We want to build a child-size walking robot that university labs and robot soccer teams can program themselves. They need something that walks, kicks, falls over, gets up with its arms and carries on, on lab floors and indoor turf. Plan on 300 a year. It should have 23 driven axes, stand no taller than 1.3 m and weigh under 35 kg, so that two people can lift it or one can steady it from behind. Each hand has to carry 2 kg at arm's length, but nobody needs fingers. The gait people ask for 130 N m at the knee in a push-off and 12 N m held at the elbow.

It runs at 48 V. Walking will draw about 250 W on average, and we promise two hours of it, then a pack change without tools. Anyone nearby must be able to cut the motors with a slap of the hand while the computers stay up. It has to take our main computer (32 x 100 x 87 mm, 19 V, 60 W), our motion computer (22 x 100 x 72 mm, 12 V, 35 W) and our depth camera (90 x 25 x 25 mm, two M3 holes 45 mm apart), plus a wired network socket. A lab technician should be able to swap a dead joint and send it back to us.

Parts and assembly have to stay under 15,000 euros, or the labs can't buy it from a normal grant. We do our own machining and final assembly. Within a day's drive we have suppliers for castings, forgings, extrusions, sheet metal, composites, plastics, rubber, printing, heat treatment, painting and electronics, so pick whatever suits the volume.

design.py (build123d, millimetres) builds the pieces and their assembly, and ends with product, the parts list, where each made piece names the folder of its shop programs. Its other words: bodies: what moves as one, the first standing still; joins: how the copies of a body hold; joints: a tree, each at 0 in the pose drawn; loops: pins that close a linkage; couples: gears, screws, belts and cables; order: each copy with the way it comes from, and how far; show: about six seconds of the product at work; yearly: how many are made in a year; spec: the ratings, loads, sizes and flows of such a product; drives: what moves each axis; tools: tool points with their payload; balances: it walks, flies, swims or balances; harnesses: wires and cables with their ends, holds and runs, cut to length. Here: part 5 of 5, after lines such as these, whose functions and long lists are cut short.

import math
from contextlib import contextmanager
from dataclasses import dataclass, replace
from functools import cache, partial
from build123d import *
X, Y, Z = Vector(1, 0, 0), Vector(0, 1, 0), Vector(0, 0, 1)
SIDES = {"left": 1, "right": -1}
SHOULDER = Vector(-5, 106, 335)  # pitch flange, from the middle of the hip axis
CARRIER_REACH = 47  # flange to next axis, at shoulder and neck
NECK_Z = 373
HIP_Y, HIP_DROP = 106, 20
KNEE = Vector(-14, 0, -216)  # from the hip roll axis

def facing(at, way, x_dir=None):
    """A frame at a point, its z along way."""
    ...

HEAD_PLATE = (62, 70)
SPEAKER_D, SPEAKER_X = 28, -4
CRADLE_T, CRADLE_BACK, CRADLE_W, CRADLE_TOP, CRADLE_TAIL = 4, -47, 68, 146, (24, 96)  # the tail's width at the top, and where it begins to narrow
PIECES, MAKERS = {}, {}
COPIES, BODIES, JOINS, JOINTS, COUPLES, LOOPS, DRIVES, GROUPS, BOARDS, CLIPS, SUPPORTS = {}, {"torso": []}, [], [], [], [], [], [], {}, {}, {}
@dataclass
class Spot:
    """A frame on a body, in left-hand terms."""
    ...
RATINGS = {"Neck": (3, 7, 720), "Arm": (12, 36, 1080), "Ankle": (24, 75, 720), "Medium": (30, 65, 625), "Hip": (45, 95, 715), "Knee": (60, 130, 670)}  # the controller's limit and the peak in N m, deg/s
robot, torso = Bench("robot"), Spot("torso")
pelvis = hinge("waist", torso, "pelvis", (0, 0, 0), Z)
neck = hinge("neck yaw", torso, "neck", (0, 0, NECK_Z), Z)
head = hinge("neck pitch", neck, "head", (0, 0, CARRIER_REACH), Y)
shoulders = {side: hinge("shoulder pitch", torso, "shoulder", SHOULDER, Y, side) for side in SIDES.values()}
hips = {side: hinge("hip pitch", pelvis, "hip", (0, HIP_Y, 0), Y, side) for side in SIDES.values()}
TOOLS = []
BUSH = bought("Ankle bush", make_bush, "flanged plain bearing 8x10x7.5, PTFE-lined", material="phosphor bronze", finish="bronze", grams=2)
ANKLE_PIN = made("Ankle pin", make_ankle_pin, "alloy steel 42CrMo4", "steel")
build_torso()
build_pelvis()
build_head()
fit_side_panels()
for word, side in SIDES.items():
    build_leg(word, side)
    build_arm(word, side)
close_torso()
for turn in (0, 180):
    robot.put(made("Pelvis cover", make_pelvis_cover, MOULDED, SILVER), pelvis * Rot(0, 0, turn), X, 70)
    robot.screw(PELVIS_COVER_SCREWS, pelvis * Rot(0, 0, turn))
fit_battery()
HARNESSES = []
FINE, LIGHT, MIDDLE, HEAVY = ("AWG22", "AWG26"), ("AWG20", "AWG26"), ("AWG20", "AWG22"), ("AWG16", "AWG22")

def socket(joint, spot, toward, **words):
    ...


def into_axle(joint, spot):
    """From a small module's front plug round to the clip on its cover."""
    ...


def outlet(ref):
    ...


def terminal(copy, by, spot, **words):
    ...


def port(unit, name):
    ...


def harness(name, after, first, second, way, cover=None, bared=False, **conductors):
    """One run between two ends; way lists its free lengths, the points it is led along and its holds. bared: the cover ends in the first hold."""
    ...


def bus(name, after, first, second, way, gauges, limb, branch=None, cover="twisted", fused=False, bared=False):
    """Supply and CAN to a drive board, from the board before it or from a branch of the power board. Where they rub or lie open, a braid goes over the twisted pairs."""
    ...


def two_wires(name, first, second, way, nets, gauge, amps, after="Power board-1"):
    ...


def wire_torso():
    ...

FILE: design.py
def wire_head():
    at, inside = torso.at, "Microphone array-1"
    bus("Neck feed", "Power board-1", outlet("J7"), socket("neck yaw", torso, -X), [55, at(-46, 2, 327)], LIGHT, "neck", "NECK")
    bus("Neck loop", "@neck pitch module", socket("neck yaw", torso, X, fitted_in_place=True), socket("neck pitch", neck, -Z),
        [*into_axle("neck yaw", torso), 85, at(0, 0, 325), at(0, 0, NECK_Z), CLIPS["neck carrier"], 35], FINE, "neck", cover=None)
    usb = [{"kind": "high-flex USB robot cable", "d": 3, "from": "a", "to": "b", "amps": 1.5}]
    harness("Head link", inside, port("Main computer", "head"), port("Microphone array", "host"),
            [125, at(-15, 26, 308), at(-40, 16, 328), CLIPS["neck"], 170, at(-38, 6, 390), head.at(-42, -8, 0), head.at(-38, 4, 36), CLIPS["head"], 25], cables=usb)
    harness("Camera lead", inside, port("Depth camera", "data"), port("Microphone array", "camera"), [135, head.at(8, -30, 110), head.at(-10, -56, 112)], cables=usb)
    speaker = terminal("Speaker-1", "lead", head * facing((SPEAKER_X, 0, HEAD_PLATE[1] + CRADLE_T + 10), Z, X))
    two_wires("Speaker lead", port("Microphone array", "speaker"), speaker, [40], ("SPEAKER_P", "SPEAKER_N"), "AWG26", 0.7, inside)


def wire_arm(word, side):
    flank, shoulder, yoke, upper = Spot("torso", side), shoulders[side], Spot(f"{word} shoulder yoke", side), Spot(f"{word} upper arm", side)
    pitch, roll, twist, elbow = (f"{word} {axis}" for axis in ("shoulder pitch", "shoulder roll", "arm twist", "elbow"))
    (x, y, z), clip = SHOULDER, CLIPS[f"{word} carrier"]
    bus(f"{word} arm feed", "Power board-1", outlet("J5" if side > 0 else "J6"), socket(pitch, flank, -X), [60, flank.at(-48, 42, 328)], LIGHT, "arm", f"ARM_{word[0].upper()}")
    bus(f"{word} shoulder loop", f"@{pitch} module", socket(pitch, flank, X, fitted_in_place=True), socket(roll, shoulder, -Y, after=f"@{roll} module"),
        [*into_axle(pitch, flank), 100, flank.at(x, 48, z), flank.at(x, y, z), {**clip, "after": clip["by"]}, 36], FINE, "arm", cover=None)
    bight = [shoulder.at(22, CARRIER_REACH + 36, -34)] if side < 0 else [shoulder.at(21, CARRIER_REACH + 26, -32), yoke.at(20, -12, -39), yoke.at(10, -40, -38)]
    bus(f"{word} upper arm loop", f"@{twist} unit", socket(roll, shoulder, Y), socket(twist, upper, X, fitted_in_place=True),
        [165, shoulder.at(24, CARRIER_REACH + 38, -4), *bight, CLIPS[f"{word} shoulder"], 125, yoke.at(-16, -12 * side, -41), yoke.at(0, 0, -55), upper.at(0, 0, -112),
         *reversed(into_axle(twist, upper))], FINE, "arm", cover="braid", bared=True)
    bus(f"{word} elbow lead", f"@{twist} unit", socket(twist, upper, -X), socket(elbow, upper, Z), [118, upper.at(-20, 0, -124), upper.at(-4, 4, -158), upper.at(0, 16, -176)], LIGHT, "arm")


def wire_leg(word, side):
    flank, half, hip = Spot("torso", side), Spot("pelvis", side), hips[side] * Pos(0, 0, -HIP_DROP)
    yoke, thigh, shank = (Spot(f"{word} {link}", side) for link in ("hip yoke", "thigh", "shank"))
    pitch, roll, yaw, knee, upper, lower = (f"{word} {axis}" for axis in ("hip pitch", "hip roll", "hip yaw", "knee", "ankle pitch", "ankle roll"))
    clipped = CLIPS[f"{word} pelvis"]["by"]  # both plugs go into the hip module on the bench, where a finger reaches them
    bus(f"{word} leg feed", f"@{pitch} module", {**outlet("J2" if side > 0 else "J3"), "after": clipped}, socket(pitch, half, -X),
        [80, flank.at(-54, 89, 232), CLIPS[f"{word} flank"], 95, CLIPS[f"{word} belly"], 150, flank.at(-76, 24, 116), flank.at(-62, 14, 80), CLIPS[f"{word} pelvis"], 35],
        HEAVY, "leg", f"LEG_{word[0].upper()}", "braid")
    bus(f"{word} hip loop", f"@{pitch} module", socket(pitch, half, X), socket(roll, hip, Z, after=CLIPS[f"{word} hip"]["by"]),
        [35, CLIPS[f"{word} groin"], 175, half.at(40, 18, 72), half.at(52, 45, 72), half.at(54, 88, 66), half.at(38, 68, 44), CLIPS[f"{word} hip"], 85, hip.at(20, 15, 47), hip.at(23, 35, 40)], HEAVY, "leg", cover="braid")
    bus(f"{word} thigh loop", CLIPS[f"{word} thigh"]["by"], socket(roll, hip, -Z), socket(yaw, thigh, -X),
        [28, CLIPS[f"{word} lug"], 85, hip.at(-14, 22, -52), yoke.at(-37, 0, -51), CLIPS[f"{word} yoke"], 102, thigh.at(-49, -24, -96), CLIPS[f"{word} thigh"], 27], HEAVY, "leg", cover="braid")
    bus(f"{word} knee lead", f"@{yaw} unit", socket(yaw, thigh, -Y, keyed="label on the lead"), socket(knee, thigh, Z, after=f"@{knee} unit"), [60, thigh.at(0, -42, -147), thigh.at(-8, -28, -162)], HEAVY, "leg")
    bus(f"{word} knee loop", CLIPS[f"{word} knee"]["by"], socket(knee, thigh, X, keyed="label on the lead"), socket(upper, shank, X * side),
        [135, thigh.at(*KNEE + Vector(41, -32, 0)), shank.at(20, -41, 6), shank.at(4, -41, -12), CLIPS[f"{word} knee"], 90 if side > 0 else 85, shank.at(10, -36, -70),
         shank.at(22, -23, -98) if side > 0 else shank.at(-20, -26, -67)], MIDDLE, "ankles", fused=True)
    bus(f"{word} calf lead", f"@{word} lower leg", socket(upper, shank, X * -side), socket(lower, shank, Z), [100, shank.at(-39, -12, -124), shank.at(-39, 12, -124)], LIGHT, "ankles")


wire_torso()
wire_head()
for word, side in SIDES.items():
    wire_arm(word, side)
    wire_leg(word, side)


def copies(piece):
    shape = MAKERS[piece]()
    return [Compound.cast(shape.wrapped.Moved(place.wrapped)) for place in COPIES[piece]]


if __name__ == "__main__":
    assembly = Compound(children=[
        *copies("Front bulkhead"),  # Front bulkhead
        *copies("Main computer"),  # Main computer
        *copies("Button screw M3x8"),  # Button screw M3x8
        *copies("Motion computer"),  # Motion computer
        *copies("Inertial unit"),  # Inertial unit
        *copies("Button screw M3x6"),  # Button screw M3x6
        *copies("Waist deck"),  # Waist deck
        *copies("Medium gear case"),  # Medium gear case
        *copies("Medium output bearing inner ring"),  # Medium output bearing inner ring
        *copies("Medium output bearing outer ring"),  # Medium output bearing outer ring
        *copies("Medium ring gear"),  # Medium ring gear
        *copies("Medium output flange"),  # Medium output flange
        *copies("Medium output ring"),  # Medium output ring
        *copies("Cap screw M4x8"),  # Cap screw M4x8
        *copies("Medium shaft seal"),  # Medium shaft seal
        *copies("Dowel 6x10"),  # Dowel 6x10
        *copies("Medium motor case"),  # Medium motor case
        *copies("Bearing 6801 inner ring"),  # Bearing 6801 inner ring
        *copies("Bearing 6801 outer ring"),  # Bearing 6801 outer ring
        *copies("Medium rotor shaft"),  # Medium rotor shaft
        *copies("Magnet rotor 64x8"),  # Magnet rotor 64x8
        *copies("Wave washer 21"),  # Wave washer 21
        *copies("Medium end plate"),  # Medium end plate
        *copies("Stator 64x8"),  # Stator 64x8
        *copies("Rotor encoder ring"),  # Rotor encoder ring
        *copies("Medium sun"),  # Medium sun
        *copies("Medium encoder tube"),  # Medium encoder tube
        *copies("Output encoder ring"),  # Output encoder ring
        *copies("Axle plug"),  # Axle plug
        *copies("Large drive board"),  # Large drive board
        *copies("Large socket boot"),  # Large socket boot
        *copies("Large blind boot"),  # Large blind boot
        *copies("Medium rear cover"),  # Medium rear cover
        *copies("Cap screw M3x30"),  # Cap screw M3x30
        *copies("Medium light pipe"),  # Medium light pipe
        *copies("Button screw M4x10"),  # Button screw M4x10
        *copies("Dowel 4x8"),  # Dowel 4x8
        *copies("Neck deck"),  # Neck deck
        *copies("Neck gear case"),  # Neck gear case
        *copies("Light output bearing inner ring"),  # Light output bearing inner ring
        *copies("Light output bearing outer ring"),  # Light output bearing outer ring
        *copies("Neck ring gear"),  # Neck ring gear
        *copies("Light output flange"),  # Light output flange
        *copies("Neck output ring"),  # Neck output ring
        *copies("Cap screw M2.5x8"),  # Cap screw M2.5x8
        *copies("Small shaft seal"),  # Small shaft seal
        *copies("Neck motor case"),  # Neck motor case
        *copies("Bearing 6701 inner ring"),  # Bearing 6701 inner ring
        *copies("Bearing 6701 outer ring"),  # Bearing 6701 outer ring
        *copies("Neck rotor shaft"),  # Neck rotor shaft
        *copies("Magnet rotor 43x10"),  # Magnet rotor 43x10
        *copies("Wave washer 18"),  # Wave washer 18
        *copies("Small end plate"),  # Small end plate
        *copies("Stator 43x10"),  # Stator 43x10
        *copies("Neck sun"),  # Neck sun
        *copies("Neck encoder tube"),  # Neck encoder tube
        *copies("Neck cable grommet"),  # Neck cable grommet
        *copies("Small drive board"),  # Small drive board
        *copies("Small socket boot"),  # Small socket boot
        *copies("Small axle cover"),  # Small axle cover
        *copies("Cap screw M2x35"),  # Cap screw M2x35
        *copies("Small light pipe"),  # Small light pipe
        *copies("P-clip 2.5"),  # P-clip 2.5
        *copies("Left shoulder plate"),  # Left shoulder plate
        *copies("Small gear case"),  # Small gear case
        *copies("Small output bearing inner ring"),  # Small output bearing inner ring
        *copies("Small output bearing outer ring"),  # Small output bearing outer ring
        *copies("Small ring gear"),  # Small ring gear
        *copies("Small output flange"),  # Small output flange
        *copies("Small output ring"),  # Small output ring
        *copies("Arm motor case"),  # Arm motor case
        *copies("Arm rotor shaft"),  # Arm rotor shaft
        *copies("Small sun"),  # Small sun
        *copies("Arm encoder tube"),  # Arm encoder tube
        *copies("Arm cable grommet"),  # Arm cable grommet
        *copies("Fan"),  # Fan
        *copies("Air duct"),  # Air duct
        *copies("Button screw M3x16"),  # Button screw M3x16
        *copies("Right shoulder plate"),  # Right shoulder plate
        *copies("Button screw M4x12"),  # Button screw M4x12
        *copies("Battery guide"),  # Battery guide
        *copies("Battery stop"),  # Battery stop
        *copies("Button screw M3x10"),  # Button screw M3x10
        *copies("Battery cushion"),  # Battery cushion
        *copies("Battery dock"),  # Battery dock
        *copies("Dock contact"),  # Dock contact
        *copies("Handle bracket"),  # Handle bracket
        *copies("Stop button"),  # Stop button
        *copies("Panel nut M16"),  # Panel nut M16
        *copies("Power button"),  # Power button
        *copies("Network socket"),  # Network socket
        *copies("Panel nut M20"),  # Panel nut M20
        *copies("Rear bulkhead"),  # Rear bulkhead
        *copies("Board spacer"),  # Board spacer
        *copies("Power board"),  # Power board
        *copies("Button screw M3x12"),  # Button screw M3x12
        *copies("Tie mount"),  # Tie mount
        *copies("P-clip 3"),  # P-clip 3
        *copies("P-clip 4.5"),  # P-clip 4.5
        *copies("Pelvis core"),  # Pelvis core
        *copies("Pelvis cheek"),  # Pelvis cheek
        *copies("Large gear case"),  # Large gear case
        *copies("Large output bearing inner ring"),  # Large output bearing inner ring
        *copies("Large output bearing outer ring"),  # Large output bearing outer ring
        *copies("Large ring gear"),  # Large ring gear
        *copies("Large output flange"),  # Large output flange
        *copies("Large output ring"),  # Large output ring
        *copies("Large shaft seal"),  # Large shaft seal
        *copies("Hip motor case"),  # Hip motor case
        *copies("Hip rotor shaft"),  # Hip rotor shaft
        *copies("Magnet rotor 81x12"),  # Magnet rotor 81x12
        *copies("Large end plate"),  # Large end plate
        *copies("Stator 81x12"),  # Stator 81x12
        *copies("Large sun"),  # Large sun
        *copies("Hip encoder tube"),  # Hip encoder tube
        *copies("Large rear cover"),  # Large rear cover
        *copies("Cap screw M3x35"),  # Cap screw M3x35
        *copies("Large light pipe"),  # Large light pipe
        *copies("Countersunk screw M5x16"),  # Countersunk screw M5x16
        *copies("Neck carrier"),  # Neck carrier
        *copies("Small blind boot"),  # Small blind boot
        *copies("Small pivot cover"),  # Small pivot cover
        *copies("Head yoke"),  # Head yoke
        *copies("Dowel 3x8"),  # Dowel 3x8
        *copies("Head idler"),  # Head idler
        *copies("Countersunk screw M3x12"),  # Countersunk screw M3x12
        *copies("Head cradle"),  # Head cradle
        *copies("Depth camera"),  # Depth camera
        *copies("Projector hood"),  # Projector hood
        *copies("Speaker"),  # Speaker
        *copies("Standoff"),  # Standoff
        *copies("Microphone array"),  # Microphone array
        *copies("Head strut"),  # Head strut
        *copies("Face shell"),  # Face shell
        *copies("Insert M3"),  # Insert M3
        *copies("Visor"),  # Visor
        *copies("Left ear ring"),  # Left ear ring
        *copies("Right ear ring"),  # Right ear ring
        *copies("Skull shell"),  # Skull shell
        *copies("Left side panel"),  # Left side panel
        *copies("Right side panel"),  # Right side panel
        *copies("Left hip carrier"),  # Left hip carrier
        *copies("Button screw M5x12"),  # Button screw M5x12
        *copies("Medium pivot cover"),  # Medium pivot cover
        *copies("Thigh sleeve"),  # Thigh sleeve
        *copies("Hip yoke"),  # Hip yoke
        *copies("Hip idler"),  # Hip idler
        *copies("Bearing 6904 inner ring"),  # Bearing 6904 inner ring
        *copies("Bearing 6904 outer ring"),  # Bearing 6904 outer ring
        *copies("Countersunk screw M4x16"),  # Countersunk screw M4x16
        *copies("Washer M3"),  # Washer M3
        *copies("Button screw M3x5"),  # Button screw M3x5
        *copies("Left knee bracket"),  # Left knee bracket
        *copies("Knee motor case"),  # Knee motor case
        *copies("Knee rotor shaft"),  # Knee rotor shaft
        *copies("Magnet rotor 81x16"),  # Magnet rotor 81x16
        *copies("Stator 81x16"),  # Stator 81x16
        *copies("Knee encoder tube"),  # Knee encoder tube
        *copies("Left knee drive board"),  # Left knee drive board
        *copies("Large pivot cover"),  # Large pivot cover
        *copies("Cap screw M3x40"),  # Cap screw M3x40
        *copies("Countersunk screw M4x12"),  # Countersunk screw M4x12
        *copies("Countersunk screw M4x10"),  # Countersunk screw M4x10
        *copies("Left shank"),  # Left shank
        *copies("Ankle bush"),  # Ankle bush
        *copies("Shin guard"),  # Shin guard
        *copies("Foot clevis"),  # Foot clevis
        *copies("Ankle cross"),  # Ankle cross
        *copies("Ankle pin"),  # Ankle pin
        *copies("Foot plate"),  # Foot plate
        *copies("Shoe"),  # Shoe
        *copies("Countersunk screw M3x10"),  # Countersunk screw M3x10
        *copies("Sole"),  # Sole
        *copies("Ankle gear case"),  # Ankle gear case
        *copies("Ankle ring gear"),  # Ankle ring gear
        *copies("Ankle output ring"),  # Ankle output ring
        *copies("Ankle motor case"),  # Ankle motor case
        *copies("Ankle rotor shaft"),  # Ankle rotor shaft
        *copies("Magnet rotor 43x15"),  # Magnet rotor 43x15
        *copies("Stator 43x15"),  # Stator 43x15
        *copies("Ankle sun"),  # Ankle sun
        *copies("Ankle encoder tube"),  # Ankle encoder tube
        *copies("Small rear cover"),  # Small rear cover
        *copies("Cap screw M2x40"),  # Cap screw M2x40
        *copies("Long ankle rod"),  # Long ankle rod
        *copies("Rod eye race"),  # Rod eye race
        *copies("Rod eye ball"),  # Rod eye ball
        *copies("Heel eye race"),  # Heel eye race
        *copies("Heel eye ball"),  # Heel eye ball
        *copies("Ankle crank"),  # Ankle crank
        *copies("Crank pin"),  # Crank pin
        *copies("Short ankle rod"),  # Short ankle rod
        *copies("Crank cap"),  # Crank cap
        *copies("Heel shaft"),  # Heel shaft
        *copies("Button screw M4x6"),  # Button screw M4x6
        *copies("Knee cap"),  # Knee cap
        *copies("Left knee idler"),  # Left knee idler
        *copies("Bearing 6803 inner ring"),  # Bearing 6803 inner ring
        *copies("Bearing 6803 outer ring"),  # Bearing 6803 outer ring
        *copies("Hip cover"),  # Hip cover
        *copies("Thigh pad"),  # Thigh pad
        *copies("Countersunk screw M3x8"),  # Countersunk screw M3x8
        *copies("Knee guard"),  # Knee guard
        *copies("Left knee cover"),  # Left knee cover
        *copies("Left calf cover"),  # Left calf cover
        *copies("Elbow yoke"),  # Elbow yoke
        *copies("Forearm spine"),  # Forearm spine
        *copies("Forearm shell"),  # Forearm shell
        *copies("Button screw M4x20"),  # Button screw M4x20
        *copies("Hand ball"),  # Hand ball
        *copies("Elbow carrier"),  # Elbow carrier
        *copies("Arm sleeve"),  # Arm sleeve
        *copies("Shoulder yoke"),  # Shoulder yoke
        *copies("Shoulder carrier"),  # Shoulder carrier
        *copies("Shoulder idler"),  # Shoulder idler
        *copies("Arm cone"),  # Arm cone
        *copies("Countersunk screw M3x6"),  # Countersunk screw M3x6
        *copies("Elbow idler"),  # Elbow idler
        *copies("Elbow cap"),  # Elbow cap
        *copies("Right hip carrier"),  # Right hip carrier
        *copies("Right knee bracket"),  # Right knee bracket
        *copies("Right knee drive board"),  # Right knee drive board
        *copies("Right shank"),  # Right shank
        *copies("Right knee idler"),  # Right knee idler
        *copies("Right knee cover"),  # Right knee cover
        *copies("Right calf cover"),  # Right calf cover
        *copies("Chest cover"),  # Chest cover
        *copies("Back cover"),  # Back cover
        *copies("Handle strap"),  # Handle strap
        *copies("Strap cap"),  # Strap cap
        *copies("Cap screw M3x16"),  # Cap screw M3x16
        *copies("Pelvis cover"),  # Pelvis cover
        *copies("Battery case"),  # Battery case
        *copies("Cell pad"),  # Cell pad
        *copies("Cell block"),  # Cell block
        *copies("Battery cap"),  # Battery cap
        *copies("Battery lid"),  # Battery lid
    ])


def pair(**angles):
    return {f"{word} {axis.replace('_', ' ')}": angle for word in SIDES for axis, angle in angles.items()}


def stride(swing, stance):
    """One step, with the opposite arm thrown forward."""
    return {"waist": 5 * SIDES[swing], f"{swing} hip pitch": 12, f"{swing} knee": 75, f"{swing} ankle pitch": -10, f"{swing} shoulder roll": 45, f"{swing} elbow": 90,
            f"{stance} hip pitch": 45, f"{stance} knee": 0, f"{stance} ankle pitch": 20, f"{stance} shoulder roll": 115, f"{stance} elbow": 25}


product = {
    "name": "Child-size humanoid robot, 23 axes",
    "yearly": 300,
    "pieces": PIECES,
    "bodies": BODIES,
    "joins": JOINS,
    "joints": JOINTS,
    "loops": LOOPS,
    "couples": COUPLES,
    "drives": DRIVES,
    "tools": TOOLS,
    "balances": True,
    "harnesses": HARNESSES,
    "order": GROUPS + robot.steps,
    "show": [
        {"move": {"neck pitch": -22, **pair(shoulder_pitch=25, hip_pitch=20, knee=30)}, "seconds": 0.8},
        {"move": {"neck yaw": 32, **pair(shoulder_roll=95, arm_twist=110, hip_roll=18, hip_yaw=20)}, "seconds": 1},
        {"move": {"neck yaw": -60, **pair(elbow=90, hip_roll=4, hip_yaw=0, ankle_roll=10)}, "seconds": 0.8},
        {"move": {"neck yaw": -16, **stride("left", "right")}, "seconds": 0.7},
        {"move": stride("right", "left"), "seconds": 0.7},
        {"move": stride("left", "right"), "seconds": 0.7},
        {"move": {"waist": 0, **pair(shoulder_roll=30, elbow=0, hip_pitch=15, knee=20, ankle_pitch=0, ankle_roll=0)}, "seconds": 0.7},
        {"move": {"neck yaw": 0, "neck pitch": 0, **pair(shoulder_pitch=0, shoulder_roll=0, arm_twist=0, hip_pitch=0, hip_roll=0, knee=0)}, "seconds": 0.8},
    ],
    "spec": {"grams": 30000, "volts": 48, "watts": 250, "run_hours": 2,
             "loads": [{"joint": "left knee", "newton_metres": RATINGS["Knee"][1]}, {"joint": "left elbow", "newton_metres": RATINGS["Arm"][0]}]},
}
